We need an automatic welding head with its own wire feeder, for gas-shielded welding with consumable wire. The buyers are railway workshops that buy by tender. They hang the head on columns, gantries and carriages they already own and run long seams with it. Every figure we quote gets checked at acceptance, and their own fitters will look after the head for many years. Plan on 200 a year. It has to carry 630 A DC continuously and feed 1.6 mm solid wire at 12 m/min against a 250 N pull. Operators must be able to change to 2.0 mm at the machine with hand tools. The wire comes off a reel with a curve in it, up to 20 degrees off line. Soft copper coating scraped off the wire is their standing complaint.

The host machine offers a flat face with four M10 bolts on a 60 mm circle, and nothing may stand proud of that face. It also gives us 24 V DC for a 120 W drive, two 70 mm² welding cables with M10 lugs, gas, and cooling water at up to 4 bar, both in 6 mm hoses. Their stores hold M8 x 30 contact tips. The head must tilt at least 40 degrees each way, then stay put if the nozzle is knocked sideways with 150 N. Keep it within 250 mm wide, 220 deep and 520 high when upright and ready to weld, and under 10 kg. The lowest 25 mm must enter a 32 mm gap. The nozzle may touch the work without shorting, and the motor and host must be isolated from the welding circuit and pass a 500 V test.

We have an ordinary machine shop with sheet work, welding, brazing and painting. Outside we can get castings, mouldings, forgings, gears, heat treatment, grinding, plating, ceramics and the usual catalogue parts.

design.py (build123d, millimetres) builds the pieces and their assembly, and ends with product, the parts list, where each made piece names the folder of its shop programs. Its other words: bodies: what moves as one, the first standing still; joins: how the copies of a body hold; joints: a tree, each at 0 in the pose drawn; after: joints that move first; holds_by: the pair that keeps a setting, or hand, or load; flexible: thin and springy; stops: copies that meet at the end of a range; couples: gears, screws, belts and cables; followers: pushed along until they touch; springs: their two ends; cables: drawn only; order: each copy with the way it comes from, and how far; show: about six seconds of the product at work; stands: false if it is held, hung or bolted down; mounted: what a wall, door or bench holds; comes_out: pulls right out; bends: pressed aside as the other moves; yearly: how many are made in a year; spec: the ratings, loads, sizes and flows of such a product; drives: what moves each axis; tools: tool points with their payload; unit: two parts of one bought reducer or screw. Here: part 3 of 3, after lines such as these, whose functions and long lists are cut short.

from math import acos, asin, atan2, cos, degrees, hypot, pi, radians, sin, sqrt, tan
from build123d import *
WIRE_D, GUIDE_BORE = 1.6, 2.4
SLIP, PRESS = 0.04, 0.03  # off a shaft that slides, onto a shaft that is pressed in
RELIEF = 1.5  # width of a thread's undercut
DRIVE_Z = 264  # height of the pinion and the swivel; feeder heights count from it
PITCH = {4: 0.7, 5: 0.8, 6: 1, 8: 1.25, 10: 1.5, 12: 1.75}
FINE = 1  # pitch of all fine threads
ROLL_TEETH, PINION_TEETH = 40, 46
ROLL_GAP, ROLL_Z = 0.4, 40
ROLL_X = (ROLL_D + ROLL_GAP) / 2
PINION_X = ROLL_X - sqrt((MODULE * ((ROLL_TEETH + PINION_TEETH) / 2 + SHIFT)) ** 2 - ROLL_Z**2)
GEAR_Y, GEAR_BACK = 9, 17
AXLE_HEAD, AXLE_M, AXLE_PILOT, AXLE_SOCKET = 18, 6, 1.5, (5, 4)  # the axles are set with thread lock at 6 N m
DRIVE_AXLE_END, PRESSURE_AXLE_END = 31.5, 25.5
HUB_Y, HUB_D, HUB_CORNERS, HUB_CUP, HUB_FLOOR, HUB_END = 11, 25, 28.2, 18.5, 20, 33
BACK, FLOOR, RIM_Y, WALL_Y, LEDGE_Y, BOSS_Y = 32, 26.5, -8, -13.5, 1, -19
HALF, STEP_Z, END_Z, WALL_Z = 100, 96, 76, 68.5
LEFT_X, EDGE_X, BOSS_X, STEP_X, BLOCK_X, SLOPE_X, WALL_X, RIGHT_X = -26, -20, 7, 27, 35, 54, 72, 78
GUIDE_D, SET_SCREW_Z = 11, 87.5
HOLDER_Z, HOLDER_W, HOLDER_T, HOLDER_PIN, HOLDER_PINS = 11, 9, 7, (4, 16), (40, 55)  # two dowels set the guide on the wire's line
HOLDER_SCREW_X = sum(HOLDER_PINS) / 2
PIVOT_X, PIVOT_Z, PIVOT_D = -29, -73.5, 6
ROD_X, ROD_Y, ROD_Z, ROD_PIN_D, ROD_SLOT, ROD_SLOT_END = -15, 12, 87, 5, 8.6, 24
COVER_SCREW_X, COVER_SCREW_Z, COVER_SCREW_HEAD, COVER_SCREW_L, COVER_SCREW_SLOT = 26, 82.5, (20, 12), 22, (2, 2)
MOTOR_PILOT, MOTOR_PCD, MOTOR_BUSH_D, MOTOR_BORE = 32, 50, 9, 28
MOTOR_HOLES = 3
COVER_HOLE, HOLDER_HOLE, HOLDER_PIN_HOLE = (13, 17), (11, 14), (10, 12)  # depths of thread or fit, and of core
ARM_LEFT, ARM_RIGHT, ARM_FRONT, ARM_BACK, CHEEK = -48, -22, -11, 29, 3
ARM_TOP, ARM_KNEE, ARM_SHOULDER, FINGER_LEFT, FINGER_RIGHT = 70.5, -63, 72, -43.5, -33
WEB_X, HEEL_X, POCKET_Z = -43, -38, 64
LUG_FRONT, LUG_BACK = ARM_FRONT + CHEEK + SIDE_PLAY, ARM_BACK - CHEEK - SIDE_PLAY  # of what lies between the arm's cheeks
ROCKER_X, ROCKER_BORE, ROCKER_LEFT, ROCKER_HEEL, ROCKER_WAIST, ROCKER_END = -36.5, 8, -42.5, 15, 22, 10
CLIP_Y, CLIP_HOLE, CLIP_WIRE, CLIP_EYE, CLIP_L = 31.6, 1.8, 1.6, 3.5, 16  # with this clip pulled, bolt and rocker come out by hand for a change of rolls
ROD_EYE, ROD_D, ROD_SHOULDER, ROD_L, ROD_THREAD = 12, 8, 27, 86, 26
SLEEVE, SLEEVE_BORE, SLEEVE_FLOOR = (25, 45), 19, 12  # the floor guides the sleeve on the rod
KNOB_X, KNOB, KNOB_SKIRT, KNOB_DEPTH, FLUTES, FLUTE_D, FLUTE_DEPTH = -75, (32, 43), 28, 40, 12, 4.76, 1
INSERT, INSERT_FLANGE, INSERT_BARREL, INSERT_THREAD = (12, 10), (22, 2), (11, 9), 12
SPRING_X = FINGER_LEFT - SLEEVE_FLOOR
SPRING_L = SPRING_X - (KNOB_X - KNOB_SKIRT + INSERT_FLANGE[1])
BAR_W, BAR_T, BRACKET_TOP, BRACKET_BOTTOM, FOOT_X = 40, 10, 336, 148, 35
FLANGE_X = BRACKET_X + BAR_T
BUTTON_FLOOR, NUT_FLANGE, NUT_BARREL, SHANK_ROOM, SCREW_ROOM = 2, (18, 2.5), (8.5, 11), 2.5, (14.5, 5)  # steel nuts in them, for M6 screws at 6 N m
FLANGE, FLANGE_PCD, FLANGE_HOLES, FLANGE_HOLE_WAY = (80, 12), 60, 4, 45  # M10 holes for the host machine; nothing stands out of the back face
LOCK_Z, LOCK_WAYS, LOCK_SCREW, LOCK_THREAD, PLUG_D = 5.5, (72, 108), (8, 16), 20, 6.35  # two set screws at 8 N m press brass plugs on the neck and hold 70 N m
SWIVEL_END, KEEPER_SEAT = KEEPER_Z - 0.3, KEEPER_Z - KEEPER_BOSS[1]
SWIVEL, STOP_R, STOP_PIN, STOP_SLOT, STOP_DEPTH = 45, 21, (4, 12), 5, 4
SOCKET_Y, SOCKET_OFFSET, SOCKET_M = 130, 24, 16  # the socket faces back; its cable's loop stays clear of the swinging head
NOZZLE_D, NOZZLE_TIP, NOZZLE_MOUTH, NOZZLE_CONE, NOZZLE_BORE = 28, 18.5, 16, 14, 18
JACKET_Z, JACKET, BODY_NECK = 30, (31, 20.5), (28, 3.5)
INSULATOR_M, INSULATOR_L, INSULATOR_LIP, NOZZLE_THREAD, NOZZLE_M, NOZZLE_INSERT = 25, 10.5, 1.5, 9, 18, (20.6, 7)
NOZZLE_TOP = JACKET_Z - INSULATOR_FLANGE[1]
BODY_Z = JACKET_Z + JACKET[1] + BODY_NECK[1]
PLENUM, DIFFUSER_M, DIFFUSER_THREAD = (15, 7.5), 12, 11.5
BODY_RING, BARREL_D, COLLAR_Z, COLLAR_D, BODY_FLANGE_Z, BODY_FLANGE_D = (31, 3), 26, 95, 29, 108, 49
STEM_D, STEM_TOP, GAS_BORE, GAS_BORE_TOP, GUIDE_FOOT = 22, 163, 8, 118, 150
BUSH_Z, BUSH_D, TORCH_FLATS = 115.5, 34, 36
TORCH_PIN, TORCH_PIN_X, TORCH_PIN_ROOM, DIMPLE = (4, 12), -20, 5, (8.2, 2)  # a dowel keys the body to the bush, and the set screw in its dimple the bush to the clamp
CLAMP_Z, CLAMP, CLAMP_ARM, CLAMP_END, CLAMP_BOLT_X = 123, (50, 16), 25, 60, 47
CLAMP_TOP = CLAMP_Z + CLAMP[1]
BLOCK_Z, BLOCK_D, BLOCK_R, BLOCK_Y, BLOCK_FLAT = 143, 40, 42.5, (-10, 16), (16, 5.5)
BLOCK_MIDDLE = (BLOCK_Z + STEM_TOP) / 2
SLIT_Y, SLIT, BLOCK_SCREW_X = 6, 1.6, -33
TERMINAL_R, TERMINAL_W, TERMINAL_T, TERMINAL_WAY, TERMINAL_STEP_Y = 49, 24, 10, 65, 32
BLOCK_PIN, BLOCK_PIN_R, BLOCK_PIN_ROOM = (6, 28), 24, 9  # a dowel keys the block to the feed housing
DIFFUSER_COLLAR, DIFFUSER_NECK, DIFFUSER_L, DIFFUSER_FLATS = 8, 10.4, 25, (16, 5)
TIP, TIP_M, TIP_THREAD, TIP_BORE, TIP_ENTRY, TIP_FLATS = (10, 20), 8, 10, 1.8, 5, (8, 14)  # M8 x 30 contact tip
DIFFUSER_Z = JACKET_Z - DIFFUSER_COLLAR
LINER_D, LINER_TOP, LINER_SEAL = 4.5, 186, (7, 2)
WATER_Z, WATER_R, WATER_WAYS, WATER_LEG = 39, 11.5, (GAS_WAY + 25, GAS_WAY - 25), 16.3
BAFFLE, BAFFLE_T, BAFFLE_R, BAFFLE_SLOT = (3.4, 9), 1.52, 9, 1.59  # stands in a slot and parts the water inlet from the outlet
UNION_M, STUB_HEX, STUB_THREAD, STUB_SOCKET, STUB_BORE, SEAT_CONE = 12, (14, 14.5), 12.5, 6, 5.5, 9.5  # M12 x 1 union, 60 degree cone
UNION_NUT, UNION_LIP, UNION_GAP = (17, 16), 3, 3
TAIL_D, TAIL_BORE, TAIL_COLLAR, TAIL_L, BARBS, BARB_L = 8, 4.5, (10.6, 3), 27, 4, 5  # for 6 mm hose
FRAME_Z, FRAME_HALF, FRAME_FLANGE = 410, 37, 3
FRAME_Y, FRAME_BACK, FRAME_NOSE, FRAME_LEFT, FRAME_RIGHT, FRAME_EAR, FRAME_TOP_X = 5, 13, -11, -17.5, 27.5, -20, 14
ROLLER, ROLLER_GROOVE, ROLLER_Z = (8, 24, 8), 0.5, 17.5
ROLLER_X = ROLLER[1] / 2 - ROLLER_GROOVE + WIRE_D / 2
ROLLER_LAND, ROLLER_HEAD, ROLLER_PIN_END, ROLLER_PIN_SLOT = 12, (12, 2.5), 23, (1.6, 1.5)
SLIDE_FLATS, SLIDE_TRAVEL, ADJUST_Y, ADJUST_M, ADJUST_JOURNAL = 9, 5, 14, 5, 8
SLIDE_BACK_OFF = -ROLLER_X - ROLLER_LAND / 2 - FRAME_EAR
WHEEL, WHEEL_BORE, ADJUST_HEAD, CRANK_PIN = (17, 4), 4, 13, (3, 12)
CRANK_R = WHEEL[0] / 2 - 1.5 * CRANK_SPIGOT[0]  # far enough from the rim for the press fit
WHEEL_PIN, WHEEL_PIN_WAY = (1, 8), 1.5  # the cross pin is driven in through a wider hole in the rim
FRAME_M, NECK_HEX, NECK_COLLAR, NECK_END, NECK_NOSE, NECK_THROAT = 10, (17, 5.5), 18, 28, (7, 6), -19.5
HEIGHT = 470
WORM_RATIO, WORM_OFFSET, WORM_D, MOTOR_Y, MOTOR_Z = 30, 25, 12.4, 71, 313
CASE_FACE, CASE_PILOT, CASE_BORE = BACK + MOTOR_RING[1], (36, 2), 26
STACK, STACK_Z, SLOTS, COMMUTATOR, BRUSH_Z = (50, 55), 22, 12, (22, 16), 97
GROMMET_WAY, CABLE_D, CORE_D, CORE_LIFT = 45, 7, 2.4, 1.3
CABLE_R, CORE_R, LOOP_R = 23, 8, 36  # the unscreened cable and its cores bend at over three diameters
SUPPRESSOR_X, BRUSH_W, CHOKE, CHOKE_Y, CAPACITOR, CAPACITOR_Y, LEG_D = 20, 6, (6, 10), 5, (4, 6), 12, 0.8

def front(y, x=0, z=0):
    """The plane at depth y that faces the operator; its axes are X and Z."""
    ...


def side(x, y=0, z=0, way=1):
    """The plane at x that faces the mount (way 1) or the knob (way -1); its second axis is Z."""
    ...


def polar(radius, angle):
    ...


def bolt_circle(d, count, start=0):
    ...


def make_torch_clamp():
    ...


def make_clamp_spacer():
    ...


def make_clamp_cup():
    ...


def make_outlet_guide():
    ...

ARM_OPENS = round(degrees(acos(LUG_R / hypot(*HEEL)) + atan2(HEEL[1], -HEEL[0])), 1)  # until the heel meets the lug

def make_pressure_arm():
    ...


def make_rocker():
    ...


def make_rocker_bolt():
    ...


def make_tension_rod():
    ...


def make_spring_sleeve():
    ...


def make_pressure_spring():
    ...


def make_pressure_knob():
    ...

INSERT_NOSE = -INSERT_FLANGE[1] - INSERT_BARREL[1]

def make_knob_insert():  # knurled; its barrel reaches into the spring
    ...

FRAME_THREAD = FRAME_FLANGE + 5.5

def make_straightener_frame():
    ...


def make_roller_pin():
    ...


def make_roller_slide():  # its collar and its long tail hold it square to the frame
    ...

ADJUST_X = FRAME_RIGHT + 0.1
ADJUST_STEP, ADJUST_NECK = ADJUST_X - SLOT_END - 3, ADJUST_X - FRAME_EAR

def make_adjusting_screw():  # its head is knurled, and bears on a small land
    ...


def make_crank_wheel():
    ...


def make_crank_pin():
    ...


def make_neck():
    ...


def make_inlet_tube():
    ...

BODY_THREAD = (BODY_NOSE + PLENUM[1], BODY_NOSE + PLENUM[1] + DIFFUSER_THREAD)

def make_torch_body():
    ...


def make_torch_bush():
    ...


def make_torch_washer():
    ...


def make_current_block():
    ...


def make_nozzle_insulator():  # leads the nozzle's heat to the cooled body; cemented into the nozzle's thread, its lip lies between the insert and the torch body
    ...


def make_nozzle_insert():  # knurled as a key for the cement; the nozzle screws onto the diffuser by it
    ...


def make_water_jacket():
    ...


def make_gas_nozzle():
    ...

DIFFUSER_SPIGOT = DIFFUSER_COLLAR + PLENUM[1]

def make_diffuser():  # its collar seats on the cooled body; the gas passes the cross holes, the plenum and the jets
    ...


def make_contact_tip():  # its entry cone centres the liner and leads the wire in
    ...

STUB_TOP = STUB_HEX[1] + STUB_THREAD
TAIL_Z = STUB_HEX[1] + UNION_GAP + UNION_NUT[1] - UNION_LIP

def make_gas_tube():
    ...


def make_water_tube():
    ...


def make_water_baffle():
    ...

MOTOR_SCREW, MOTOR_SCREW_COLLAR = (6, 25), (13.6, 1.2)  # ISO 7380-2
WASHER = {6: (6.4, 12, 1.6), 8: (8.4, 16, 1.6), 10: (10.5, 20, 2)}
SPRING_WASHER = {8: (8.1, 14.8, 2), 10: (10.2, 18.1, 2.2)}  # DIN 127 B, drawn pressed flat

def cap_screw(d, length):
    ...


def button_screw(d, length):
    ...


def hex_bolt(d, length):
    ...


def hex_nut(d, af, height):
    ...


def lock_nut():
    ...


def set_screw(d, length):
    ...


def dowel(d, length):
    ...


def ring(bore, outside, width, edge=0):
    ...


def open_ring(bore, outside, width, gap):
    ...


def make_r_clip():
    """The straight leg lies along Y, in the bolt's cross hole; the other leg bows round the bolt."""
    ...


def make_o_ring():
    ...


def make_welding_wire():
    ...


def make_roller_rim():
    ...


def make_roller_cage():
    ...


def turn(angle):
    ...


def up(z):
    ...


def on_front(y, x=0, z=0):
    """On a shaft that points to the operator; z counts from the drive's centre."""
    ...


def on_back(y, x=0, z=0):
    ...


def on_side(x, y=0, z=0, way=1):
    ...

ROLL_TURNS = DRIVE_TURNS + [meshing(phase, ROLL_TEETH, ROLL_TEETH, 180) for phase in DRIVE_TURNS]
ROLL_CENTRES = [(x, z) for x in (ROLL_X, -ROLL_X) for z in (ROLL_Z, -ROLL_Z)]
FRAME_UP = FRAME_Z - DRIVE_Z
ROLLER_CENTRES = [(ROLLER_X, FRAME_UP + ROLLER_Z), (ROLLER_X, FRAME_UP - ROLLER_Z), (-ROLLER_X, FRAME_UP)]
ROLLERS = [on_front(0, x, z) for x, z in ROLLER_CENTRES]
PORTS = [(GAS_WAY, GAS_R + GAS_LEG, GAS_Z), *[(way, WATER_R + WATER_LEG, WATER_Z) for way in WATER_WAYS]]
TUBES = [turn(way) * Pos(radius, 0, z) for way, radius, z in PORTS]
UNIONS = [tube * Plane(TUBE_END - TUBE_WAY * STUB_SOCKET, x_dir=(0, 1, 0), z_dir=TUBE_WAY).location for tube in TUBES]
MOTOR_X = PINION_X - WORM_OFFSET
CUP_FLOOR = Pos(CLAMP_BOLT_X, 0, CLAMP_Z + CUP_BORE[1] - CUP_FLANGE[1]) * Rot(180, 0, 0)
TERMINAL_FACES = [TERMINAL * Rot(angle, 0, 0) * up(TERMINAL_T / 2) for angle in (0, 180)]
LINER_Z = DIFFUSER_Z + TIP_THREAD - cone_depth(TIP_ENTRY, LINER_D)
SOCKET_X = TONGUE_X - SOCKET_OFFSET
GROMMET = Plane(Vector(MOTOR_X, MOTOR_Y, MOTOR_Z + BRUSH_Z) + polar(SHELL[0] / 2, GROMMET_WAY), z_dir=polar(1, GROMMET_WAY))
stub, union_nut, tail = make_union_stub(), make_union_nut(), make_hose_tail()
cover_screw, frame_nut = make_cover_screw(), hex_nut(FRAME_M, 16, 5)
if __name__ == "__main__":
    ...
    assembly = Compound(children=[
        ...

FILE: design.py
        *[on_back(0.5 - HOLDER_T / 2, x, HOLDER_Z) * dowel(*HOLDER_PIN) for x in HOLDER_PINS],  # Holder pin
        on_front(-HOLDER_T / 2, HOLDER_SCREW_X, HOLDER_Z) * cap_screw(4, 16),  # Holder screw-1
        up(GUIDE_FOOT) * make_outlet_guide(),  # Outlet guide-1
        *[on_front((SLIP - GUIDE_D) / 2 - 12, 0, z) * set_screw(6, 12) for z in (SET_SCREW_Z, -SET_SCREW_Z)],  # Guide set screw
        up(DRIVE_Z) * make_pressure_arm(),  # Pressure arm-1
        on_front(ARM_BACK, PIVOT_X, PIVOT_Z) * dowel(PIVOT_D, ARM_BACK - ARM_FRONT),  # Pivot pin-1
        up(DRIVE_Z) * make_rocker(),  # Rocker-1
        on_front(ARM_FRONT, ROCKER_X) * make_rocker_bolt(),  # Rocker bolt-1
        on_back(ARM_BACK, ROCKER_X) * ring(*WASHER[8]),  # Rocker washer-1
        on_front(CLIP_Y, ROCKER_X) * make_r_clip(),  # Rocker clip-1
        Pos(ROD_X, ROD_Y, DRIVE_Z + END_Z) * dowel(ROD_PIN_D, HALF - END_Z),  # Rod pin-1
        on_side(ROD_X, ROD_Y, ROD_Z, -1) * make_tension_rod(),  # Tension rod-1
        on_side(FINGER_LEFT, ROD_Y, ROD_Z, -1) * make_spring_sleeve(),  # Spring sleeve-1
        on_side(SPRING_X, ROD_Y, ROD_Z, -1) * make_pressure_spring(),  # Pressure spring-1
        on_side(KNOB_X, ROD_Y, ROD_Z, -1) * make_pressure_knob(),  # Pressure knob-1
        on_side(KNOB_X - KNOB_SKIRT, ROD_Y, ROD_Z, -1) * make_knob_insert(),  # Knob insert-1
        up(DRIVE_Z + HALF) * make_neck(),  # Neck-1
        up(FRAME_Z) * make_straightener_frame(),  # Straightener frame-1
        *[up(FRAME_Z + z) * frame_nut for z in (FRAME_FLANGE - FRAME_HALF, FRAME_HALF - FRAME_FLANGE - 5)],  # Frame nut
        up(FRAME_Z + FRAME_HALF) * ring(*WASHER[10]),  # Inlet washer-1
        up(FRAME_Z + FRAME_HALF + WASHER[10][2]) * make_inlet_tube(),  # Inlet tube-1
        *[place * make_roller_rim() for place in ROLLERS],  # Roller rim
        *[place * make_roller_cage() for place in ROLLERS],  # Roller cage
        *[place * up(-ROLLER[2] / 2) * ring(ROLLER[0], 14.3, ROLLER[2]) for place in ROLLERS],  # Roller inner
        *[place * make_roller_pin() for place in ROLLERS[:2]],  # Roller pin
        *[on_back(FRAME_BACK, x, z) * ring(*WASHER[6]) for x, z in ROLLER_CENTRES[:2]],  # Roller washer
        *[on_back(FRAME_BACK + WASHER[6][2], x, z) * lock_nut() for x, z in ROLLER_CENTRES[:2]],  # Roller nut
        ROLLERS[2] * make_roller_slide(),  # Roller slide-1
        ROLLERS[2] * up(ROLLER[2] / 2 + 0.05) * open_ring(6, 12, 0.7, 5),  # Slide clip-1
        on_side(ADJUST_X, ADJUST_Y, FRAME_UP) * make_adjusting_screw(),  # Adjusting screw-1
        on_side(FRAME_EAR, ADJUST_Y, FRAME_UP, -1) * make_crank_wheel(),  # Crank wheel-1
        on_front(ADJUST_Y + WHEEL_PIN[1] / 2, FRAME_EAR - WHEEL[1] / 2, FRAME_UP) * ring(0.6, *WHEEL_PIN),  # Wheel pin-1
        on_side(FRAME_EAR - WHEEL[1], ADJUST_Y, FRAME_UP + CRANK_R, -1) * make_crank_pin(),  # Crank pin-1
        up(CLAMP_Z) * make_torch_clamp(),  # Torch clamp-1
        Pos(CLAMP_BOLT_X, 0, CLAMP_TOP) * make_clamp_spacer(),  # Clamp spacer-1
        Pos(CLAMP_BOLT_X, 0, CLAMP_Z) * make_clamp_cup(),  # Clamp cup-1
        CUP_FLOOR * ring(*WASHER[8]),  # Clamp washer-1
        CUP_FLOOR * up(WASHER[8][2]) * open_ring(*SPRING_WASHER[8], 1),  # Clamp lock washer-1
        CUP_FLOOR * up(WASHER[8][2] + SPRING_WASHER[8][2]) * button_screw(8, 30),  # Clamp screw-1
        front(-CLAMP[0] / 2, z=CLAMP_Z + CLAMP[1] / 2).location * set_screw(8, 10),  # Clamp set screw-1
        up(BUSH_Z) * make_torch_bush(),  # Torch bush-1
        up(CLAMP_TOP) * make_torch_washer(),  # Torch washer-1
        up(BLOCK_Z) * make_current_block(),  # Current block-1
        Pos(*polar(BLOCK_PIN_R, TERMINAL_WAY), BLOCK_Z) * dowel(*BLOCK_PIN),  # Block pin-1
        on_back(BLOCK_Y[1], BLOCK_SCREW_X, BLOCK_MIDDLE - DRIVE_Z) * button_screw(8, 25),  # Block screw-1
        *[place * ring(*WASHER[10]) for place in TERMINAL_FACES],  # Terminal washer
        TERMINAL_FACES[0] * up(WASHER[10][2]) * hex_bolt(10, 40),  # Terminal bolt-1
        TERMINAL_FACES[1] * up(WASHER[10][2]) * open_ring(*SPRING_WASHER[10], 1),  # Terminal lock washer-1
        TERMINAL_FACES[1] * up(WASHER[10][2] + SPRING_WASHER[10][2]) * hex_nut(10, 16, 8.4),  # Terminal nut-1
        up(BODY_Z) * make_torch_body(),  # Torch body-1
        Pos(TORCH_PIN_X, 0, BODY_FLANGE_Z) * dowel(*TORCH_PIN),  # Torch pin-1
        up(LINER_Z) * ring(GUIDE_BORE, LINER_D, LINER_TOP - LINER_Z),  # Liner-1
        up(GUIDE_FOOT - LINER_SEAL[1] / 2) * make_o_ring(),  # Liner seal-1
        up(DIFFUSER_Z) * make_diffuser(),  # Diffuser-1
        up(DIFFUSER_Z) * make_contact_tip(),  # Contact tip-1
        up(NOZZLE_TOP) * make_nozzle_insulator(),  # Nozzle insulator-1
        up(JACKET_Z - INSULATOR_LIP) * make_nozzle_insert(),  # Nozzle insert-1
        up(JACKET_Z) * make_water_jacket(),  # Water jacket-1
        up(0) * make_gas_nozzle(),  # Gas nozzle-1
        side(-BAFFLE_T / 2, BAFFLE_R, WATER_Z).location * make_water_baffle(),  # Water baffle-1
        TUBES[0] * make_gas_tube(),  # Gas tube-1
        *[place * make_water_tube() for place in TUBES[1:]],  # Water tube
        *[place * turn(10) * stub for place in UNIONS],  # Union stub
        *[place * up(STUB_HEX[1] + UNION_GAP) * turn(-10) * union_nut for place in UNIONS],  # Union nut
        *[place * up(TAIL_Z) * tail for place in UNIONS],  # Hose tail
        up(1) * make_welding_wire(),  # Welding wire-1
    ])


def made(folder, material, finish, *threads):
    return {"folder": folder, "material": material, "finish": finish, **({"threads": list(threads)} if threads else {})}


def thread(male, d, start, end, pitch=None):
    """A thread between two points, or between two heights on the piece's own axis."""
    ends = [list(p) if isinstance(p, tuple) else [0, 0, p] for p in (start, end)]
    return {"male": male, "d": d, "pitch": pitch or PITCH[d], "from": ends[0], "to": ends[1]}


def gearmotor(material, finish, grams, *threads):
    return {"bought": "suppressed DC motor 24 V 120 W 3000 rpm with worm gearbox 30:1", "material": material, "finish": finish, "grams": grams, **({"threads": list(threads)} if threads else {})}


def roller(finish, grams):
    return {"bought": "U-groove ball bearing 8 x 24 x 8, groove radius 1 mm", "material": "bearing steel 100Cr6", "finish": finish, "grams": grams}


def lock_washer(d, grams):
    return {"bought": f"spring lock washer DIN 127 B for M{d}", "finish": BLACK, "material": "spring steel", "grams": grams}


def dished_washer():
    return {"bought": "conical spring washer DIN 6796 for M6", "finish": BLACK, "material": "spring steel", "grams": 1.4}  # drawn pressed flat


def hard_dowel(size, grams):
    return {"bought": "hardened dowel pin ISO 8734 {} x {}".format(*size), "finish": "steel", "material": "bearing steel 100Cr6", "grams": grams}


def copies(*names, numbers=(1,)):
    return [f"{name}-{n}" for name in names for n in numbers]


def put(names, way, travel, **more):
    return {"put": names.split(", ") if isinstance(names, str) else names, "from": list(way), "travel": travel, **more}


def first(name):
    return {"put": [name]}


def at(x, y, z):
    """A point whose height counts from the drive's centre."""
    return [x, y, DRIVE_Z + z]


def in_motor(x, y, lift):
    return [MOTOR_X + x, MOTOR_Y + y, MOTOR_Z + BRUSH_Z + lift]


def from_grommet(out, lift=0):
    return GROMMET.origin + GROMMET.z_dir * out + (0, 0, lift)


def from_socket(aside, back, lift=0):
    """A point of the cable's loop, which hangs from the socket's clamp toward the gearbox."""
    return Vector(at(SOCKET_X, SOCKET_END + back, lift)) + LOOP_WAY * aside


def in_tail(n):
    """A point just inside the mouth of a hose tail."""
    return list((UNIONS[n - 1] * up(TAIL_Z + TAIL_L - 2)).position)


def carrier_steps(n):
    """One geared carrier is built up with its bearings and its roll."""
    key_way = polar(1, ROLL_TURNS[n - 1])
    return {"group": f"roll {n}", "steps": [
        first(f"Roll carrier-{n}"),
        put(copies("Roll bearing outer", "Roll bearing inner", numbers=[2 * n]), BEHIND, 10),
        put(f"Bearing spacer-{n}", AHEAD, 22),
        put(copies("Roll bearing outer", "Roll bearing inner", numbers=[2 * n - 1]), AHEAD, 12),
        put(f"Roll key-{n}", (key_way[0], 0, key_way[1]), 10),
        put(f"Feed roll-{n}", AHEAD, 15),
        put(f"Retaining ring-{n}", AHEAD, 5)]}


def lock_steps(n):
    way = (0, *polar(1, LOCK_WAYS[n - 1]))
    return [put(f"Swivel plug-{n}", way, 30), put(f"Swivel set screw-{n}", way, 20)]


def button_steps(n):
    """One insulating bush gets its nut and cap, and goes into the housing's wall."""
    return [{"group": f"button {n}", "steps": [first(f"Insulating bush-{n}"), put(f"Sleeve nut-{n}", LEFT, 20), put(f"Insulating cap-{n}", LEFT, 5)]},
            {"put": [f"@button {n}"], "path": [[-14, 0, 0], [0, -35, 0]]}]


def union_steps(n):
    way = tuple((UNIONS[n - 1] * up(1)).position - UNIONS[n - 1].position)
    return [put(f"Hose tail-{n}", way, 8), put(f"Union nut-{n}", way, 45)]


def tube_steps(n):
    way = tuple((UNIONS[n - 1] * up(1)).position - UNIONS[n - 1].position)
    return [put(TUBE_NAMES[n - 1], (*polar(1, PORTS[n - 1][0]), 0), 12), put(f"Union stub-{n}", way, 10)]


RIGHT, LEFT, BEHIND, AHEAD, ABOVE, BELOW = (1, 0, 0), (-1, 0, 0), (0, 1, 0), (0, -1, 0), (0, 0, 1), (0, 0, -1)
TWO, THREE, FOUR = (1, 2), (1, 2, 3), (1, 2, 3, 4)
STEEL, FREE_STEEL, ALLOY_STEEL, GEAR_STEEL = "mild steel S235", "free-cutting steel 11SMnPb30", "alloy steel 42CrMo4", "case-hardening steel 16MnCr5"
ALUMINIUM, BRASS, LAMINATE, ACETAL = "aluminium 6061-T6", "brass C360", "phenolic laminate", "acetal (POM)"
PAINT, BLACK, ZINC, PALE, BROWN, YELLOW = "#2e2e2e paint", "blackened steel", "zinc steel", "#e4e4e4 paint", "#7c3a3a plastic", "#c4c40e plastic"
ANODISED, BLACK_PLASTIC = "#c6cbe2 aluminium", "#1c1c1c plastic"

MOTOR_CASE = [*copies("Gearbox case", "Gearbox cover", "Shaft seal", "Motor shell", "Motor end cap", "Brush holder", "Grommet", "Worm bearing outer"), *copies("Gearbox screw", numbers=FOUR),
              *copies("Output bearing outer", "Tie screw", "Field magnet", "Carbon brush", "Brush choke", "Brush capacitor", "End bearing outer", numbers=TWO)]
ARMATURE = [*copies("Armature shaft", "Armature stack", "Armature winding", "Commutator", "Worm bearing inner"), *copies("End bearing inner", numbers=TWO)]
OUTPUT_SHAFT = [*copies("Output shaft", "Shaft key", "Worm wheel"), *copies("Output bearing inner", numbers=TWO)]
ROLL_NAMES = ["upper drive roll", "lower drive roll", "upper pressure roll", "lower pressure roll"]
TUBE_NAMES = ["Gas tube-1", "Water tube-1", "Water tube-2"]
ROLLER_NAMES = ["upper roller", "lower roller", "middle roller"]

ROCKER_ARM = (ROCKER_X - ROCKER_LEFT, ROCKER_HEEL)
ROCKS = round(degrees(asin((ROCKER_X - WEB_X) / hypot(*ROCKER_ARM)) - atan2(*ROCKER_ARM)), 1)
SLEEVE_RIM = (ROD_SHOULDER + 1, SLEEVE[0] / 2)
ROD_SWINGS = round(degrees(atan2(*SLEEVE_RIM) + asin((-BOSS_X - ROD_X) / hypot(*SLEEVE_RIM))), 1)  # until the sleeve meets the guide boss

SLEEVE_RANGE = (ROD_SHOULDER + FINGER_LEFT - ROD_X, SPRING_L + SLEEVE_FLOOR - SLEEVE[1])
KNOB_TURNS = ((ROD_X - ROD_L - KNOB_X + KNOB_SKIRT + INSERT_NOSE + 0.5) * 360, SLEEVE_RANGE[1] * 360)
SLIDE_RANGE = (-SLIDE_BACK_OFF, SLIDE_TRAVEL - SLIDE_BACK_OFF)
SOCKET_END, LOOP_WAY, LOOP_ENTRY = SOCKET_Y - 30, Vector(-1, 0, -1).normalized(), Vector(0, -1, -1).normalized()
CHOKE_END = CHOKE_Y + CHOKE[1]
UNLATCHED = {"rod": 80}

product = {
    "name": "Automatic welding head",
    "yearly": 200,
    "pieces": {
        "Swivel flange": made("swivel_flange", STEEL, PAINT),
        "Socket plate": made("socket_plate", STEEL, PAINT),
        "Bracket upright": made("bracket_upright", STEEL, PAINT),
        "Bracket foot": made("bracket_foot", STEEL, PAINT),
        "Swivel pin": made("swivel_pin", STEEL, PAINT, thread(False, 6, KEEPER_SEAT, -BAR_T)),
        "Swivel plug": made("swivel_plug", BRASS, "brass"),
        "Swivel washer": made("swivel_washer", ALLOY_STEEL, BLACK),
        "Insulating plate": made("insulating_plate", LAMINATE, BLACK_PLASTIC),
        "Insulating bush": made("insulating_bush", LAMINATE, BROWN),
        "Sleeve nut": made("sleeve_nut", FREE_STEEL, ZINC, thread(False, 6, NUT_BARREL[1], -NUT_FLANGE[1])),
        "Insulating cap": made("insulating_cap", LAMINATE, BROWN),
        "Feed housing": made("feed_housing", ALUMINIUM, ANODISED,
                             *[thread(False, AXLE_M, (ROLL_X, GEAR_BACK + AXLE_PILOT, z), (ROLL_X, BACK, z)) for z in (ROLL_Z, -ROLL_Z)],
                             *[thread(False, 6, (COVER_SCREW_X, RIM_Y, z), (COVER_SCREW_X, RIM_Y + COVER_HOLE[0], z)) for z in (COVER_SCREW_Z, -COVER_SCREW_Z)]),
        "Roll cover": made("roll_cover", ACETAL, BLACK_PLASTIC),
        "Cover screw": made("cover_screw", FREE_STEEL, ZINC, thread(True, 6, -COVER_SCREW_L, -8)),
        "Motor insulator": made("motor_insulator", LAMINATE, BROWN),
        "Motor bush": made("motor_bush", LAMINATE, BROWN),
        "Motor screw cap": made("motor_screw_cap", LAMINATE, BROWN),
        "Pinion": made("pinion", GEAR_STEEL, "steel"),
        "Pinion hub": made("pinion_hub", LAMINATE, BLACK_PLASTIC),
        "Pinion sleeve": made("pinion_sleeve", "steel C45", BLACK),
        "Roll carrier": made("roll_carrier", GEAR_STEEL, BLACK),
        "Feed roll": made("feed_roll", "tool steel O1", "steel"),
        "Bearing spacer": made("bearing_spacer", FREE_STEEL, BLACK),
        "Drive axle": made("drive_axle", ALLOY_STEEL, ZINC, thread(True, AXLE_M, -DRIVE_AXLE_END, 0.5 - GEAR_BACK - AXLE_PILOT - RELIEF)),
        "Pressure axle": made("pressure_axle", ALLOY_STEEL, ZINC, thread(True, AXLE_M, -PRESSURE_AXLE_END, 0.5 - GEAR_BACK - AXLE_PILOT - RELIEF)),
        "Centre guide": made("centre_guide", "steel C45", BLACK),
        "Guide holder": made("guide_holder", STEEL, BLACK),
        "Outlet guide": made("outlet_guide", BRASS, "brass"),
        "Pressure arm": made("pressure_arm", ALUMINIUM, "#ccd0d8 aluminium"),
        "Rocker": made("rocker", "steel C45", BLACK, *[thread(False, AXLE_M, (-ROLL_X, GEAR_BACK + AXLE_PILOT, z), (-ROLL_X, LUG_BACK, z)) for z in (ROLL_Z, -ROLL_Z)]),
        "Rocker bolt": made("rocker_bolt", ALLOY_STEEL, ZINC),
        "Tension rod": made("tension_rod", ALLOY_STEEL, ZINC, thread(True, 6, ROD_L, ROD_L - ROD_THREAD)),
        "Spring sleeve": made("spring_sleeve", ACETAL, BLACK_PLASTIC),
        "Pressure spring": made("pressure_spring", "spring steel", BLACK),
        "Pressure knob": made("pressure_knob", ACETAL, BLACK_PLASTIC),
        "Knob insert": made("knob_insert", BRASS, "brass", thread(False, 6, INSERT_NOSE, INSERT_NOSE + INSERT_THREAD)),
        "Neck": made("neck", FREE_STEEL, ZINC, thread(True, FRAME_M, FRAME_Z - FRAME_HALF - DRIVE_Z - HALF + FRAME_THREAD, FRAME_Z - FRAME_HALF - DRIVE_Z - HALF + RELIEF, FINE)),
        "Straightener frame": made("straightener_frame", "steel C45", ZINC),
        "Inlet tube": made("inlet_tube", BRASS, "brass", thread(True, FRAME_M, -FRAME_THREAD - WASHER[10][2], -RELIEF, FINE)),
        "Roller pin": made("roller_pin", FREE_STEEL, ZINC, thread(True, 6, -ROLLER_PIN_END, 0.5 - FRAME_BACK - RELIEF)),
        "Roller slide": made("roller_slide", ALLOY_STEEL, ZINC, thread(False, ADJUST_M, (-ROLLER_LAND / 2, 0, -ADJUST_Y), (0, 0, -ADJUST_Y))),
        "Adjusting screw": made("adjusting_screw", FREE_STEEL, ZINC, thread(True, ADJUST_M, -ADJUST_NECK, -ADJUST_STEP - 2)),
        "Crank wheel": made("crank_wheel", FREE_STEEL, ZINC),
        "Crank pin": made("crank_pin", ALLOY_STEEL, ZINC),
        "Torch clamp": made("torch_clamp", STEEL, PAINT),
        "Clamp spacer": made("clamp_spacer", LAMINATE, BROWN),
        "Clamp cup": made("clamp_cup", LAMINATE, BROWN),
        "Torch bush": made("torch_bush", LAMINATE, YELLOW),
        "Torch washer": made("torch_washer", LAMINATE, YELLOW),
        "Current block": made("current_block", BRASS, "#dcae78 brass"),
        "Torch body": made("torch_body", BRASS, "#f0d29c brass", thread(False, DIFFUSER_M, *BODY_THREAD, FINE)),
        "Diffuser": made("diffuser", "copper", "copper", thread(True, DIFFUSER_M, DIFFUSER_L, DIFFUSER_SPIGOT, FINE), thread(True, NOZZLE_M, 0, DIFFUSER_COLLAR, FINE),
                         thread(False, TIP_M, 0, TIP_THREAD + 2)),  # CuCrZr, as is the tip
        "Contact tip": made("contact_tip", "copper", "copper", thread(True, TIP_M, TIP_THREAD, RELIEF)),
        "Nozzle insulator": {"bought": "ceramic nozzle insulator M25 x 1, 96% alumina", "finish": "#8c8c88 plastic", "material": "ceramic", "grams": 9,
                             "threads": [thread(True, INSULATOR_M, -INSULATOR_L, -RELIEF, FINE)]},
        "Nozzle insert": made("nozzle_insert", BRASS, "brass", thread(False, NOZZLE_M, 0, -NOZZLE_INSERT[1], FINE)),
        "Water jacket": made("water_jacket", BRASS, "#f0d29c brass"),
        "Gas nozzle": made("gas_nozzle", "copper", "#f0b8a8 copper", thread(False, INSULATOR_M, NOZZLE_TOP, NOZZLE_TOP - NOZZLE_THREAD, FINE)),
        "Water baffle": made("water_baffle", "brass C260", "brass"),
        "Gas tube": made("gas_tube", "brass C260", "#f0d29c brass"),
        "Water tube": made("water_tube", "brass C260", "#f0d29c brass"),
        "Union stub": made("union_stub", BRASS, "#f0d29c brass", thread(True, UNION_M, STUB_TOP, STUB_HEX[1] + RELIEF, FINE)),
        "Union nut": made("union_nut", BRASS, "#f0d29c brass", thread(False, UNION_M, 0, UNION_NUT[1] - UNION_LIP - 3, FINE)),
        "Hose tail": made("hose_tail", BRASS, "#f0d29c brass"),
        "Plate screw": {"bought": "ISO10642 M4x8"},
        "Motor socket": {"bought": "M12 T-coded panel plug, 12 A a pin, M16 x 1.5 fixing thread, with cable clamp", "finish": "chrome", "material": "zinc", "grams": 25, "threads": [thread(True, SOCKET_M, 0, -14, 1.5)]},
        "Socket nut": {"bought": "ISO4035 M16x1.5"},  # with a fine pitch it is sold as ISO 8675
        "Stop pin": hard_dowel(STOP_PIN, 1.2),
        "Washer screw": {"bought": "ISO10642 M6x16"},  # set with thread lock
        "Swivel set screw": {"bought": "ISO4026 M8x16", "finish": BLACK},
        "Bracket lock washer": dished_washer(),
        "Bracket screw": {"bought": "ISO7380 M6x16", "finish": BLACK},
        "Motor screw": {"bought": "flanged button head screw ISO 7380-2 M6 x 25", "finish": BLACK, "material": "bolt steel 23MnB4", "grams": 7,
                        "threads": [thread(True, MOTOR_SCREW[0], 0, -MOTOR_SCREW[1])]},  # 3 N m; set with thread lock, as are the holder screw and the set screws of guides and clamp
        "Pinion washer": {"bought": "large washer ISO 7093 for M6", "finish": BLACK, "material": STEEL, "grams": 3},
        "Pinion lock washer": dished_washer(),
        "Pinion ring": {"bought": "retaining ring (circlip) DIN 471 25 x 1.2", "finish": BLACK, "material": "spring steel", "grams": 2, "flexible": True},
        "Pinion screw": {"bought": "ISO7380 M6x12", "finish": ZINC},  # set with thread lock; the key carries the torque
        "Roll key": {"bought": "parallel key DIN 6885 A 3 x 3 x 8", "finish": "steel", "material": "steel C45", "grams": 0.5},
        "Retaining ring": {"bought": "light flat-wire retaining ring (circlip) for a 32 mm shaft, with removal notch", "finish": BLACK, "material": "spring steel", "grams": 1, "flexible": True},
        "Roll bearing inner": {"bought": "BEARING 6900"},
        "Roll bearing outer": {"bought": "BEARING 6900", "finish": BLACK},
        "Holder pin": {"bought": "ISO2338 4x16"},
        "Holder screw": {"bought": "ISO4762 M4x16"},
        "Guide set screw": {"bought": "ISO4026 M6x12", "finish": ZINC},
        "Pivot pin": {"bought": "ISO2338 6x40"},
        "Rocker washer": {"bought": "ISO7089 M8"},
        "Rocker clip": {"bought": "R-clip, 1.6 mm wire, for an 8 mm bolt", "finish": ZINC, "material": "spring steel", "grams": 1, "flexible": True},
        "Rod pin": {"bought": "ISO2338 5x24"},
        "Frame nut": {"bought": "ISO4035 M10x1"},  # set with thread lock; with a fine pitch it is sold as ISO 8675
        "Inlet washer": {"bought": "ISO7089 M10"},
        "Roller rim": roller("steel", 8),
        "Roller cage": roller("brass", 4),
        "Roller inner": roller(BLACK, 5),
        "Roller washer": {"bought": "ISO7089 M6"},
        "Roller nut": {"bought": "ISO7040 M6"},
        "Slide clip": {"bought": "DIN6799 6", "finish": BLACK},
        "Wheel pin": {"bought": "spring pin ISO 8752 1 x 8", "finish": BLACK, "material": "spring steel", "grams": 0.03},
        "Clamp washer": {"bought": "ISO7089 M8"},
        "Clamp lock washer": lock_washer(8, 1.6),
        "Clamp screw": {"bought": "ISO7380 M8x30", "finish": BLACK},  # 8 N m
        "Clamp set screw": {"bought": "ISO4026 M8x10", "finish": "brass"},
        "Torch pin": {"bought": "ISO2338 4x12"},
        "Block pin": {"bought": "ISO2338 6x28"},
        "Block screw": {"bought": "ISO7380 M8x25", "finish": "brass"},
        "Terminal washer": {"bought": "ISO7089 M10", "finish": "brass"},
        "Terminal lock washer": lock_washer(10, 2.5),
        "Terminal bolt": {"bought": "ISO4017 M10x40", "finish": "brass"},  # long enough for the two lugs
        "Terminal nut": {"bought": "ISO4032 M10", "finish": "brass"},
        "Liner": {"bought": "sheathed steel spiral liner 2.4 x 4.5", "finish": "steel", "material": "spring steel", "grams": 10},
        "Liner seal": {"bought": "ORING 4.5x1.5", "material": "rubber FKM"},
        "Welding wire": {"bought": "copper-coated welding wire 1.6", "finish": "copper", "material": STEEL, "grams": 7, "flexible": True},
        "Gearbox case": gearmotor("aluminium A380", PALE, 420, *[thread(False, 6, (x, CASE_FACE, z), (x, CASE_FACE + 16, z)) for x, z in bolt_circle(MOTOR_PCD, MOTOR_HOLES)]),
        "Gearbox cover": gearmotor("aluminium A380", PALE, 100),
        "Gearbox screw": gearmotor(STEEL, ZINC, 2),
        "Output shaft": gearmotor("steel C45", "steel", 95, thread(False, 6, -HUB_FLOOR - 0.5, -HUB_FLOOR - 14.5)),
        "Shaft key": gearmotor("steel C45", "steel", 2),
        "Worm wheel": gearmotor("phosphor bronze", "bronze", 100),
        "Shaft seal": gearmotor("rubber NBR", "black rubber", 5),
        "Output bearing inner": gearmotor("bearing steel 100Cr6", "steel", 9),
        "Output bearing outer": gearmotor("bearing steel 100Cr6", "steel", 21),
        "Motor shell": gearmotor(STEEL, PAINT, 620),
        "Motor end cap": gearmotor("aluminium A380", PALE, 70),
        "Tie screw": gearmotor(STEEL, ZINC, 20),
        "Field magnet": gearmotor("ferrite", "#3a3a3c plastic", 170),
        "Brush holder": gearmotor("bakelite", BROWN, 25),
        "Carbon brush": gearmotor("carbon", "#202020 plastic", 2),
        "Brush choke": gearmotor("ferrite", "copper", 1.5),
        "Brush capacitor": gearmotor("ceramic", YELLOW, 0.3),
        "Grommet": gearmotor("rubber", "black rubber", 1),
        "Armature shaft": gearmotor("steel C45", "steel", 150),
        "Armature stack": gearmotor("electrical steel M400-50A", "steel", 520),
        "Armature winding": gearmotor("copper", "copper", 300),
        "Commutator": gearmotor("copper", "copper", 25),
        "Worm bearing inner": gearmotor("bearing steel 100Cr6", "steel", 6),
        "Worm bearing outer": gearmotor("bearing steel 100Cr6", "steel", 13),
        "End bearing inner": gearmotor("bearing steel 100Cr6", "steel", 4),
        "End bearing outer": gearmotor("bearing steel 100Cr6", "steel", 8),
    },
    "bodies": {
        "mount": [*copies("Swivel flange", "Socket plate", "Motor socket", "Socket nut"), *copies("Plate screw", "Swivel plug", "Swivel set screw", numbers=TWO)],
        "head": [*copies("Bracket upright", "Bracket foot", "Swivel pin", "Stop pin", "Swivel washer", "Washer screw", "Insulating plate", "Feed housing", "Roll cover", "Motor insulator",
                         "Centre guide", "Guide holder", "Holder screw", "Outlet guide", "Pivot pin", "Rod pin", "Neck", "Straightener frame", "Inlet washer", "Inlet tube", "Torch clamp", "Clamp spacer",
                         "Clamp cup", "Clamp washer", "Clamp lock washer", "Clamp screw", "Clamp set screw", "Torch bush", "Torch washer", "Current block", "Block pin", "Block screw",
                         "Terminal bolt", "Terminal lock washer", "Terminal nut", "Torch body", "Torch pin", "Liner", "Liner seal", "Diffuser", "Contact tip", "Nozzle insulator", "Nozzle insert",
                         "Water baffle", "Water jacket", "Gas nozzle"), *TUBE_NAMES,
                 *copies("Insulating bush", "Sleeve nut", "Insulating cap", "Bracket lock washer", "Bracket screw", "Cover screw", "Drive axle", "Bearing spacer", "Holder pin", "Guide set screw",
                         "Frame nut", "Roller inner", "Roller pin", "Roller washer", "Roller nut", "Terminal washer", numbers=TWO),
                 *copies("Motor bush", "Motor screw", "Motor screw cap", "Union stub", "Union nut", "Hose tail", numbers=THREE), *copies("Roll bearing inner", numbers=FOUR), *MOTOR_CASE],
        "armature": ARMATURE,
        "pinion": [*OUTPUT_SHAFT, *copies("Pinion", "Pinion hub", "Pinion sleeve", "Pinion ring", "Pinion washer", "Pinion lock washer", "Pinion screw")],
        **{name: [*copies("Roll carrier", "Feed roll", "Roll key", "Retaining ring", numbers=[n]), *copies("Roll bearing outer", numbers=[2 * n - 1, 2 * n])] for n, name in zip(FOUR, ROLL_NAMES)},
        "arm": copies("Pressure arm", "Rocker bolt", "Rocker washer", "Rocker clip"),
        "rocker": ["Rocker-1", *copies("Pressure axle", numbers=TWO), *copies("Bearing spacer", numbers=(3, 4)), *copies("Roll bearing inner", numbers=(5, 6, 7, 8))],
        "rod": ["Tension rod-1"],
        "sleeve": copies("Spring sleeve", "Pressure spring"),
        "knob": copies("Pressure knob", "Knob insert"),
        "adjuster": copies("Adjusting screw", "Crank wheel", "Wheel pin", "Crank pin"),
        "slide": ["Roller slide-1", "Slide clip-1", "Roller inner-3"],
        **{name: copies("Roller rim", "Roller cage", numbers=[n]) for n, name in zip(THREE, ROLLER_NAMES)},
        "wire": ["Welding wire-1"],
    },
    "joins": [
        ["Bracket foot-1", "Bracket upright-1", "weld"],  # MIG, ground flush outside
        ["Swivel pin-1", "Bracket upright-1", "weld"],  # round its bevelled head, ground flush
        *[[f"Sleeve nut-{n}", f"Insulating bush-{n}", "press"] for n in TWO],  # on its knurl
        *[[f"Insulating bush-{n}", piece, "glue"] for n in TWO for piece in (f"Insulating cap-{n}", "Feed housing-1")],  # epoxy; the screws load the bushes only in compression
        ["Stop pin-1", "Bracket upright-1", "press"],
        *[[f"Motor screw cap-{n}", f"Motor bush-{n}", "glue"] for n in THREE],  # silicone, which is cut for a change of motor
        *[["Pinion hub-1", piece, "glue"] for piece in ("Pinion-1", "Pinion sleeve-1")],  # epoxy fills the play; the hexagons carry the torque
        ["Pinion ring-1", "Pinion hub-1", "snap"],
        *[[f"Roll bearing outer-{k}", f"Roll carrier-{n}", "press"] for n in FOUR for k in (2 * n - 1, 2 * n)],
        *[[f"Retaining ring-{n}", f"Roll carrier-{n}", "snap"] for n in FOUR],
        ["Centre guide-1", "Guide holder-1", "glue"],  # retaining compound; the collar takes the wire's drag
        *[[f"Holder pin-{n}", "Feed housing-1", "press"] for n in TWO],
        ["Pivot pin-1", "Feed housing-1", "press"],
        ["Rocker clip-1", "Rocker bolt-1", "snap"],
        ["Rod pin-1", "Feed housing-1", "press"],
        ["Knob insert-1", "Pressure knob-1", "press"],  # on its knurl
        *[["Wheel pin-1", piece, "press"] for piece in ("Crank wheel-1", "Adjusting screw-1")],
        ["Crank pin-1", "Crank wheel-1", "press"],
        ["Current block-1", "Torch body-1", "clamp"],
        ["Block pin-1", "Current block-1", "press"],
        ["Torch pin-1", "Torch body-1", "press"],
        ["Nozzle insert-1", "Nozzle insulator-1", "glue"],  # ceramic cement; the thread's pull goes into the lip
        # Hard-soldered by torch with a 55% silver alloy, and tested at 6 bar
        ["Water jacket-1", "Torch body-1", "solder"],
        ["Water baffle-1", "Torch body-1", "solder"],
        *[[tube, seat, "solder"] for tube, seat in zip(TUBE_NAMES, ("Torch body-1", "Water jacket-1", "Water jacket-1"))],
        *[[f"Union stub-{n}", tube, "solder"] for n, tube in zip(THREE, TUBE_NAMES)],
    ],
    "joints": [
        {"name": "swivel", "type": "hinge", "on": "mount", "moves": "head", "at": at(FLANGE_X, 0, 0), "axis": RIGHT, "range": [-SWIVEL, SWIVEL], "holds_by": ["Swivel plug-1", "Swivel pin-1"]},
        {"name": "feed", "type": "hinge", "on": "head", "moves": "pinion", "at": at(PINION_X, MOTOR_Y, 0), "axis": BEHIND},
        {"name": "armature", "type": "hinge", "on": "head", "moves": "armature", "at": [MOTOR_X, MOTOR_Y, MOTOR_Z], "axis": ABOVE},
        {"name": "arm", "type": "hinge", "on": "head", "moves": "arm", "at": at(PIVOT_X, ROD_Y, PIVOT_Z), "axis": AHEAD, "range": [0, ARM_OPENS], "after": UNLATCHED, "holds_by": ["Spring sleeve-1", "Pressure arm-1"]},  # open, it lies on its stop
        {"name": "rocker", "type": "hinge", "on": "arm", "moves": "rocker", "at": at(ROCKER_X, ROD_Y, 0), "axis": AHEAD, "range": [-ROCKS, ROCKS], "after": {**UNLATCHED, "arm": 30}, "holds_by": "load"},
        *[{"name": name, "type": "hinge", "on": "head" if x > 0 else "rocker", "moves": name, "at": at(x, 0, z), "axis": AHEAD} for name, (x, z) in zip(ROLL_NAMES, ROLL_CENTRES)],
        {"name": "rod", "type": "hinge", "on": "head", "moves": "rod", "at": at(ROD_X, ROD_Y, ROD_Z), "axis": ABOVE, "range": [0, ROD_SWINGS], "holds_by": ["Spring sleeve-1", "Pressure arm-1"]},
        {"name": "sleeve", "type": "slide", "on": "rod", "moves": "sleeve", "at": at(FINGER_LEFT, ROD_Y, ROD_Z), "axis": LEFT, "range": SLEEVE_RANGE},
        {"name": "knob", "type": "screw", "on": "rod", "moves": "knob", "at": at(KNOB_X - KNOB_SKIRT, ROD_Y, ROD_Z), "axis": RIGHT, "pitch": PITCH[6], "range": KNOB_TURNS, "comes_out": True},
        {"name": "adjuster", "type": "hinge", "on": "head", "moves": "adjuster", "at": at(FRAME_RIGHT, ADJUST_Y, FRAME_UP), "axis": LEFT, "range": [mm * 360 / PITCH[ADJUST_M] for mm in SLIDE_RANGE]},
        {"name": "slide", "type": "slide", "on": "head", "moves": "slide", "at": at(-ROLLER_X, ADJUST_Y, FRAME_UP), "axis": RIGHT, "range": SLIDE_RANGE},
        *[{"name": name, "type": "hinge", "on": "head" if x > 0 else "slide", "moves": name, "at": at(x, 0, z), "axis": AHEAD} for name, (x, z) in zip(ROLLER_NAMES, ROLLER_CENTRES)],
        {"name": "wire", "type": "slide", "on": "head", "moves": "wire", "at": at(0, 0, 0), "axis": BELOW, "range": [0, HEIGHT], "comes_out": True},
    ],
    "stops": [
        *[{"joint": "swivel", "at": angle, "between": ["Stop pin-1", "Swivel flange-1"]} for angle in (-SWIVEL, SWIVEL)],
        {"joint": "arm", "at": 0, "between": ["Feed roll-3", "Welding wire-1"]},
        {"joint": "arm", "at": ARM_OPENS, "between": ["Pressure arm-1", "Feed housing-1"]},
        *[{"joint": "rocker", "at": angle, "between": ["Rocker-1", "Pressure arm-1"]} for angle in (-ROCKS, ROCKS)],
        {"joint": "rod", "at": 0, "between": ["Tension rod-1", "Pressure arm-1"]},
        {"joint": "rod", "at": ROD_SWINGS, "between": ["Spring sleeve-1", "Feed housing-1"]},
        {"joint": "sleeve", "at": SLEEVE_RANGE[0], "between": ["Spring sleeve-1", "Tension rod-1"]},
        {"joint": "sleeve", "at": SLEEVE_RANGE[1], "between": ["Spring sleeve-1", "Knob insert-1"]},
        {"joint": "knob", "at": KNOB_TURNS[1], "between": ["Knob insert-1", "Spring sleeve-1"]},
        {"joint": "slide", "at": SLIDE_RANGE[0], "between": ["Roller slide-1", "Crank wheel-1"]},
        {"joint": "slide", "at": SLIDE_RANGE[1], "between": ["Roller slide-1", "Straightener frame-1"]},
    ],
    "couples": [
        {"follows": "armature", "drive": "feed", "ratio": WORM_RATIO, "between": ["Armature shaft-1", "Worm wheel-1"], "unit": True},
        *[{"follows": ROLL_NAMES[n - 1], "drive": "feed", "ratio": PINION_TEETH / ROLL_TEETH, "between": [f"Roll carrier-{n}", "Pinion-1"]} for n in TWO],
        # With the arm shut; as it opens, the pressure rolls turn a little by themselves and leave the mesh
        *[{"follows": ROLL_NAMES[n + 1], "drive": ROLL_NAMES[n - 1], "ratio": -1, "between": [f"Roll carrier-{n + 2}", f"Roll carrier-{n}"]} for n in TWO],
        # All four rolls pull the wire
        {"follows": "wire", "drive": ROLL_NAMES[1], "between": ["Welding wire-1", "Feed roll-2"], "friction": True},
        *[{"follows": name, "drive": "wire", "between": [f"Roller rim-{n}", "Welding wire-1"], "friction": True} for n, name in zip(THREE, ROLLER_NAMES)],
        {"follows": "slide", "drive": "adjuster", "ratio": PITCH[ADJUST_M] / 360, "between": ["Roller slide-1", "Adjusting screw-1"]},
    ],
    # Swung by its knob, the rod carries the sleeve over the cam of the arm's finger, out and back in, and the setting is kept
    "followers": [{"joint": "sleeve", "between": ["Spring sleeve-1", "Pressure arm-1"], "toward": -1}],
    "bends": [["Welding wire-1", "Roller rim-3"]],
    "springs": [{"copy": "Pressure spring-1", "from": ["sleeve", at(SPRING_X, ROD_Y, ROD_Z)], "to": ["knob", at(SPRING_X - SPRING_L, ROD_Y, ROD_Z)]}],
    # Motor rail: 24 V DC, 6.5 A rated and 13 A at the limit, fused, from the reversing PWM drive in the separate controller, which regulates on back EMF
    # and whose stop button and water flow switch cut this rail and the welding source. It enters at the plug behind the flange, two pins a pole, and two cores of
    # 1.5 mm2 in one sheath take it through a loop for the swivel and the motor's grommet to the two brushes, each through a choke. A capacitor from each brush
    # to the shell keeps the sparks' noise in the motor, so the 0.3 m of cable need no screen. There is no brake, encoder or board.
    # Welding rail: 630 A DC from the rectifier, on two 70 mm2 cables whose lugs lie on the two faces of the terminal. Current block, water-cooled torch body, diffuser
    # and contact tip pass it to the wire, and it returns through the workpiece. These cables and the three insulating hoses belong to the host machine.
    "cables": [
        {"d": CABLE_D, "finish": "black rubber", "through": [
            ["head", from_grommet(-5), GROMMET.z_dir], ["head", from_grommet(12), GROMMET.z_dir], ["head", from_grommet(12 + CABLE_R, -CABLE_R), BELOW],
            ["mount", from_socket(2 * CABLE_R, LOOP_R * sin(radians(45)), LOOP_R * (1 - cos(radians(45)))), LOOP_ENTRY], ["mount", from_socket(2 * CABLE_R, 0), AHEAD],
            ["mount", from_socket(CABLE_R, -CABLE_R), -LOOP_WAY], ["mount", from_socket(0, 0), BEHIND], ["mount", from_socket(0, 12), BEHIND]]},
        {"d": CORE_D, "finish": "red plastic", "through": [["head", in_motor(SUPPRESSOR_X, CHOKE_END, CORE_LIFT), BEHIND], ["head", from_grommet(-5, CORE_LIFT), GROMMET.z_dir]]},
        {"d": CORE_D, "finish": "blue plastic", "through": [
            ["head", in_motor(-SUPPRESSOR_X, CHOKE_END, -CORE_LIFT), BEHIND], ["head", in_motor(CORE_R - SUPPRESSOR_X, CHOKE_END + CORE_R, -CORE_LIFT), RIGHT],
            ["head", from_grommet(-5, -CORE_LIFT), GROMMET.z_dir]]},
    ],
    "drives": [{"joint": "feed", "by": ["Motor shell-1", "Armature stack-1"], "rated": 6.8, "peak": 13.5, "speed": 600, "brake": False}],
    "tools": [{"on": "Contact tip-1", "at": [0, 0, 0], "payload_kg": 0}],
    "order": [
        first("Swivel flange-1"),
        put("Socket plate-1", RIGHT, 10), put(copies("Plate screw", numbers=TWO), RIGHT, 15), put("Motor socket-1", BEHIND, 35), put("Socket nut-1", AHEAD, 35),
        {"group": "bracket", "steps": [first("Bracket upright-1"), put("Bracket foot-1", LEFT, 10), put("Swivel pin-1", LEFT, 30), put("Stop pin-1", RIGHT, 12)]},
        put("@bracket", LEFT, 20), put("Swivel washer-1", RIGHT, 10), put("Washer screw-1", RIGHT, 20), *lock_steps(1), *lock_steps(2),
        {"group": "housing", "steps": [
            first("Feed housing-1"),
            *button_steps(1), *button_steps(2), put(copies("Holder pin", numbers=TWO), AHEAD, 35),
            put("Insulating plate-1", RIGHT, 10)]},
        put("@housing", LEFT, 20), put(copies("Bracket lock washer", numbers=TWO), RIGHT, 20), put(copies("Bracket screw", numbers=TWO), RIGHT, 35),
        put("Motor insulator-1", BEHIND, 15), put(MOTOR_CASE + ARMATURE + OUTPUT_SHAFT, BEHIND, 30),
        put(copies("Motor bush", numbers=THREE), AHEAD, 60), put(copies("Motor screw", numbers=THREE), AHEAD, 75),
        put(copies("Motor screw cap", numbers=THREE), AHEAD, 75),
        {"group": "pinion", "steps": [first("Pinion-1"), put("Pinion hub-1", AHEAD, 35), put("Pinion ring-1", BEHIND, 20), put("Pinion sleeve-1", BEHIND, 15)]},
        put("@pinion", AHEAD, 65), put("Pinion washer-1", AHEAD, 45), put("Pinion lock washer-1", AHEAD, 45), put("Pinion screw-1", AHEAD, 55),
        carrier_steps(1), put("@roll 1", AHEAD, 40), carrier_steps(2), put("@roll 2", AHEAD, 40), put(copies("Drive axle", numbers=TWO), AHEAD, 55),
        {"group": "centre guide", "steps": [first("Guide holder-1"), put("Centre guide-1", ABOVE, 45)]},
        put("@centre guide", AHEAD, 25), put("Holder screw-1", AHEAD, 35),
        carrier_steps(3), carrier_steps(4),
        {"group": "rocker", "steps": [first("Rocker-1"), put("@roll 3", AHEAD, 30), put("@roll 4", AHEAD, 30), put(copies("Pressure axle", numbers=TWO), AHEAD, 40)]},
        {"group": "arm", "steps": [first("Pressure arm-1"), put("@rocker", RIGHT, 30), put("Rocker bolt-1", AHEAD, 50), put("Rocker washer-1", BEHIND, 12), put("Rocker clip-1", ABOVE, 16)]},
        put("@arm", LEFT, 45), put("Pivot pin-1", AHEAD, 50),
        put("Tension rod-1", AHEAD, 40), put("Rod pin-1", ABOVE, 30), put("Spring sleeve-1", LEFT, 70), put("Pressure spring-1", LEFT, 65),
        {"group": "knob", "steps": [first("Pressure knob-1"), put("Knob insert-1", RIGHT, 35)]},
        put("@knob", LEFT, 35),
        {"group": "terminal", "steps": [
            first("Current block-1"), put("Block pin-1", ABOVE, 25), put("Terminal washer-1", ABOVE, 10), put("Terminal bolt-1", ABOVE, 45),
            *[put(name, BELOW, 35) for name in ("Terminal washer-2", "Terminal lock washer-1", "Terminal nut-1")]]},
        put("@terminal", BELOW, 30), put("Torch washer-1", BELOW, 30),
        {"group": "clamp", "steps": [first("Torch clamp-1"), put("Torch bush-1", BELOW, 20), put("Clamp set screw-1", AHEAD, 12), put("Clamp spacer-1", ABOVE, 10), put("Clamp cup-1", BELOW, 15)]},
        put("@clamp", BELOW, 30), put("Clamp washer-1", BELOW, 15), put("Clamp lock washer-1", BELOW, 15), put("Clamp screw-1", BELOW, 45),
        {"group": "nozzle", "steps": [first("Nozzle insulator-1"), put("Nozzle insert-1", BELOW, 15), put("Gas nozzle-1", BELOW, 15)]},
        {"group": "torch", "steps": [
            first("Torch body-1"), put("Water baffle-1", BEHIND, 5), put("Water jacket-1", BELOW, 25), *tube_steps(1), *tube_steps(2), *tube_steps(3),
            *union_steps(1), *union_steps(2), *union_steps(3), put("Torch pin-1", ABOVE, 12), put("Diffuser-1", BELOW, 20), put("Contact tip-1", BELOW, 12),
            put("Liner seal-1", ABOVE, 20), put("Liner-1", ABOVE, 140), put("Outlet guide-1", ABOVE, 40), put("@nozzle", BELOW, 30)]},
        put("@torch", BELOW, 95), put("Guide set screw-2", AHEAD, 18), put("Block screw-1", BEHIND, 30),
        {"group": "crank", "steps": [first("Crank wheel-1"), put("Crank pin-1", LEFT, 8)]},
        {"group": "straightener", "steps": [
            first("Straightener frame-1"),
            put(copies("Frame nut", numbers=TWO), AHEAD, 25), put("Neck-1", BELOW, 12), put("Inlet washer-1", ABOVE, 5), put("Inlet tube-1", ABOVE, 15),
            put("Roller slide-1", LEFT, 20), put("Adjusting screw-1", RIGHT, 55), put("@crank", LEFT, 8), put("Wheel pin-1", BEHIND, 20),
            *[put(copies("Roller rim", "Roller cage", "Roller inner", numbers=[n]), AHEAD, 20) for n in THREE],
            put(copies("Roller pin", numbers=TWO), AHEAD, 32), put(copies("Roller washer", numbers=TWO), BEHIND, 12), put(copies("Roller nut", numbers=TWO), BEHIND, 12),
            put("Slide clip-1", LEFT, 15)]},
        put("@straightener", ABOVE, 40), put("Guide set screw-1", AHEAD, 18),
        put("Roll cover-1", AHEAD, 15), put(copies("Cover screw", numbers=TWO), AHEAD, 25),
        put("Welding wire-1", ABOVE, HEIGHT),
    ],
    "show": [
        {"move": UNLATCHED, "seconds": 0.5},
        {"move": {"arm": ARM_OPENS}, "seconds": 0.6},
        {"move": {"arm": 0}, "seconds": 0.6},
        {"move": {"rod": 0}, "seconds": 0.5},
        {"move": {"knob": 2 * 360, "adjuster": 360}, "seconds": 0.6},
        {"move": {"feed": 90}, "seconds": 0.9, "steady": True},
        {"move": {"feed": 170, "swivel": 30}, "seconds": 0.8},
        {"move": {"feed": 290, "swivel": -30}, "seconds": 1.2},
        {"move": {"feed": 360, "swivel": 0}, "seconds": 0.7},
    ],
    "stands": False,
    "mounted": ["Swivel flange-1"],
    "spec": {
        "size": [None, None, HEIGHT],
        "grams": 8000,
        "volts": 24,
        "watts": 120,
        "mates": [["Swivel flange-1", f"PCD {FLANGE_PCD}"]],
        "work": [{"drive": "feed", "by": "motor", "out": "wire", "travel": 140, "newtons": 250, "rated": 6800}],  # for one turn of the output shaft; the worm's loss is already off its rating
        "loads": [{"joint": "feed", "newton_metres": 6.8}, {"in": "Water jacket-1", "bar": 4}],
        "flows": [
            {"of": "shielding gas", "bar": 0.5, "in": in_tail(1), "out": [NOZZLE_MOUTH / 4, 0, 2], "bore": 2},
            {"of": "water", "bar": 4, "in": in_tail(2), "out": in_tail(3), "bore": 1.5}],
    },
}
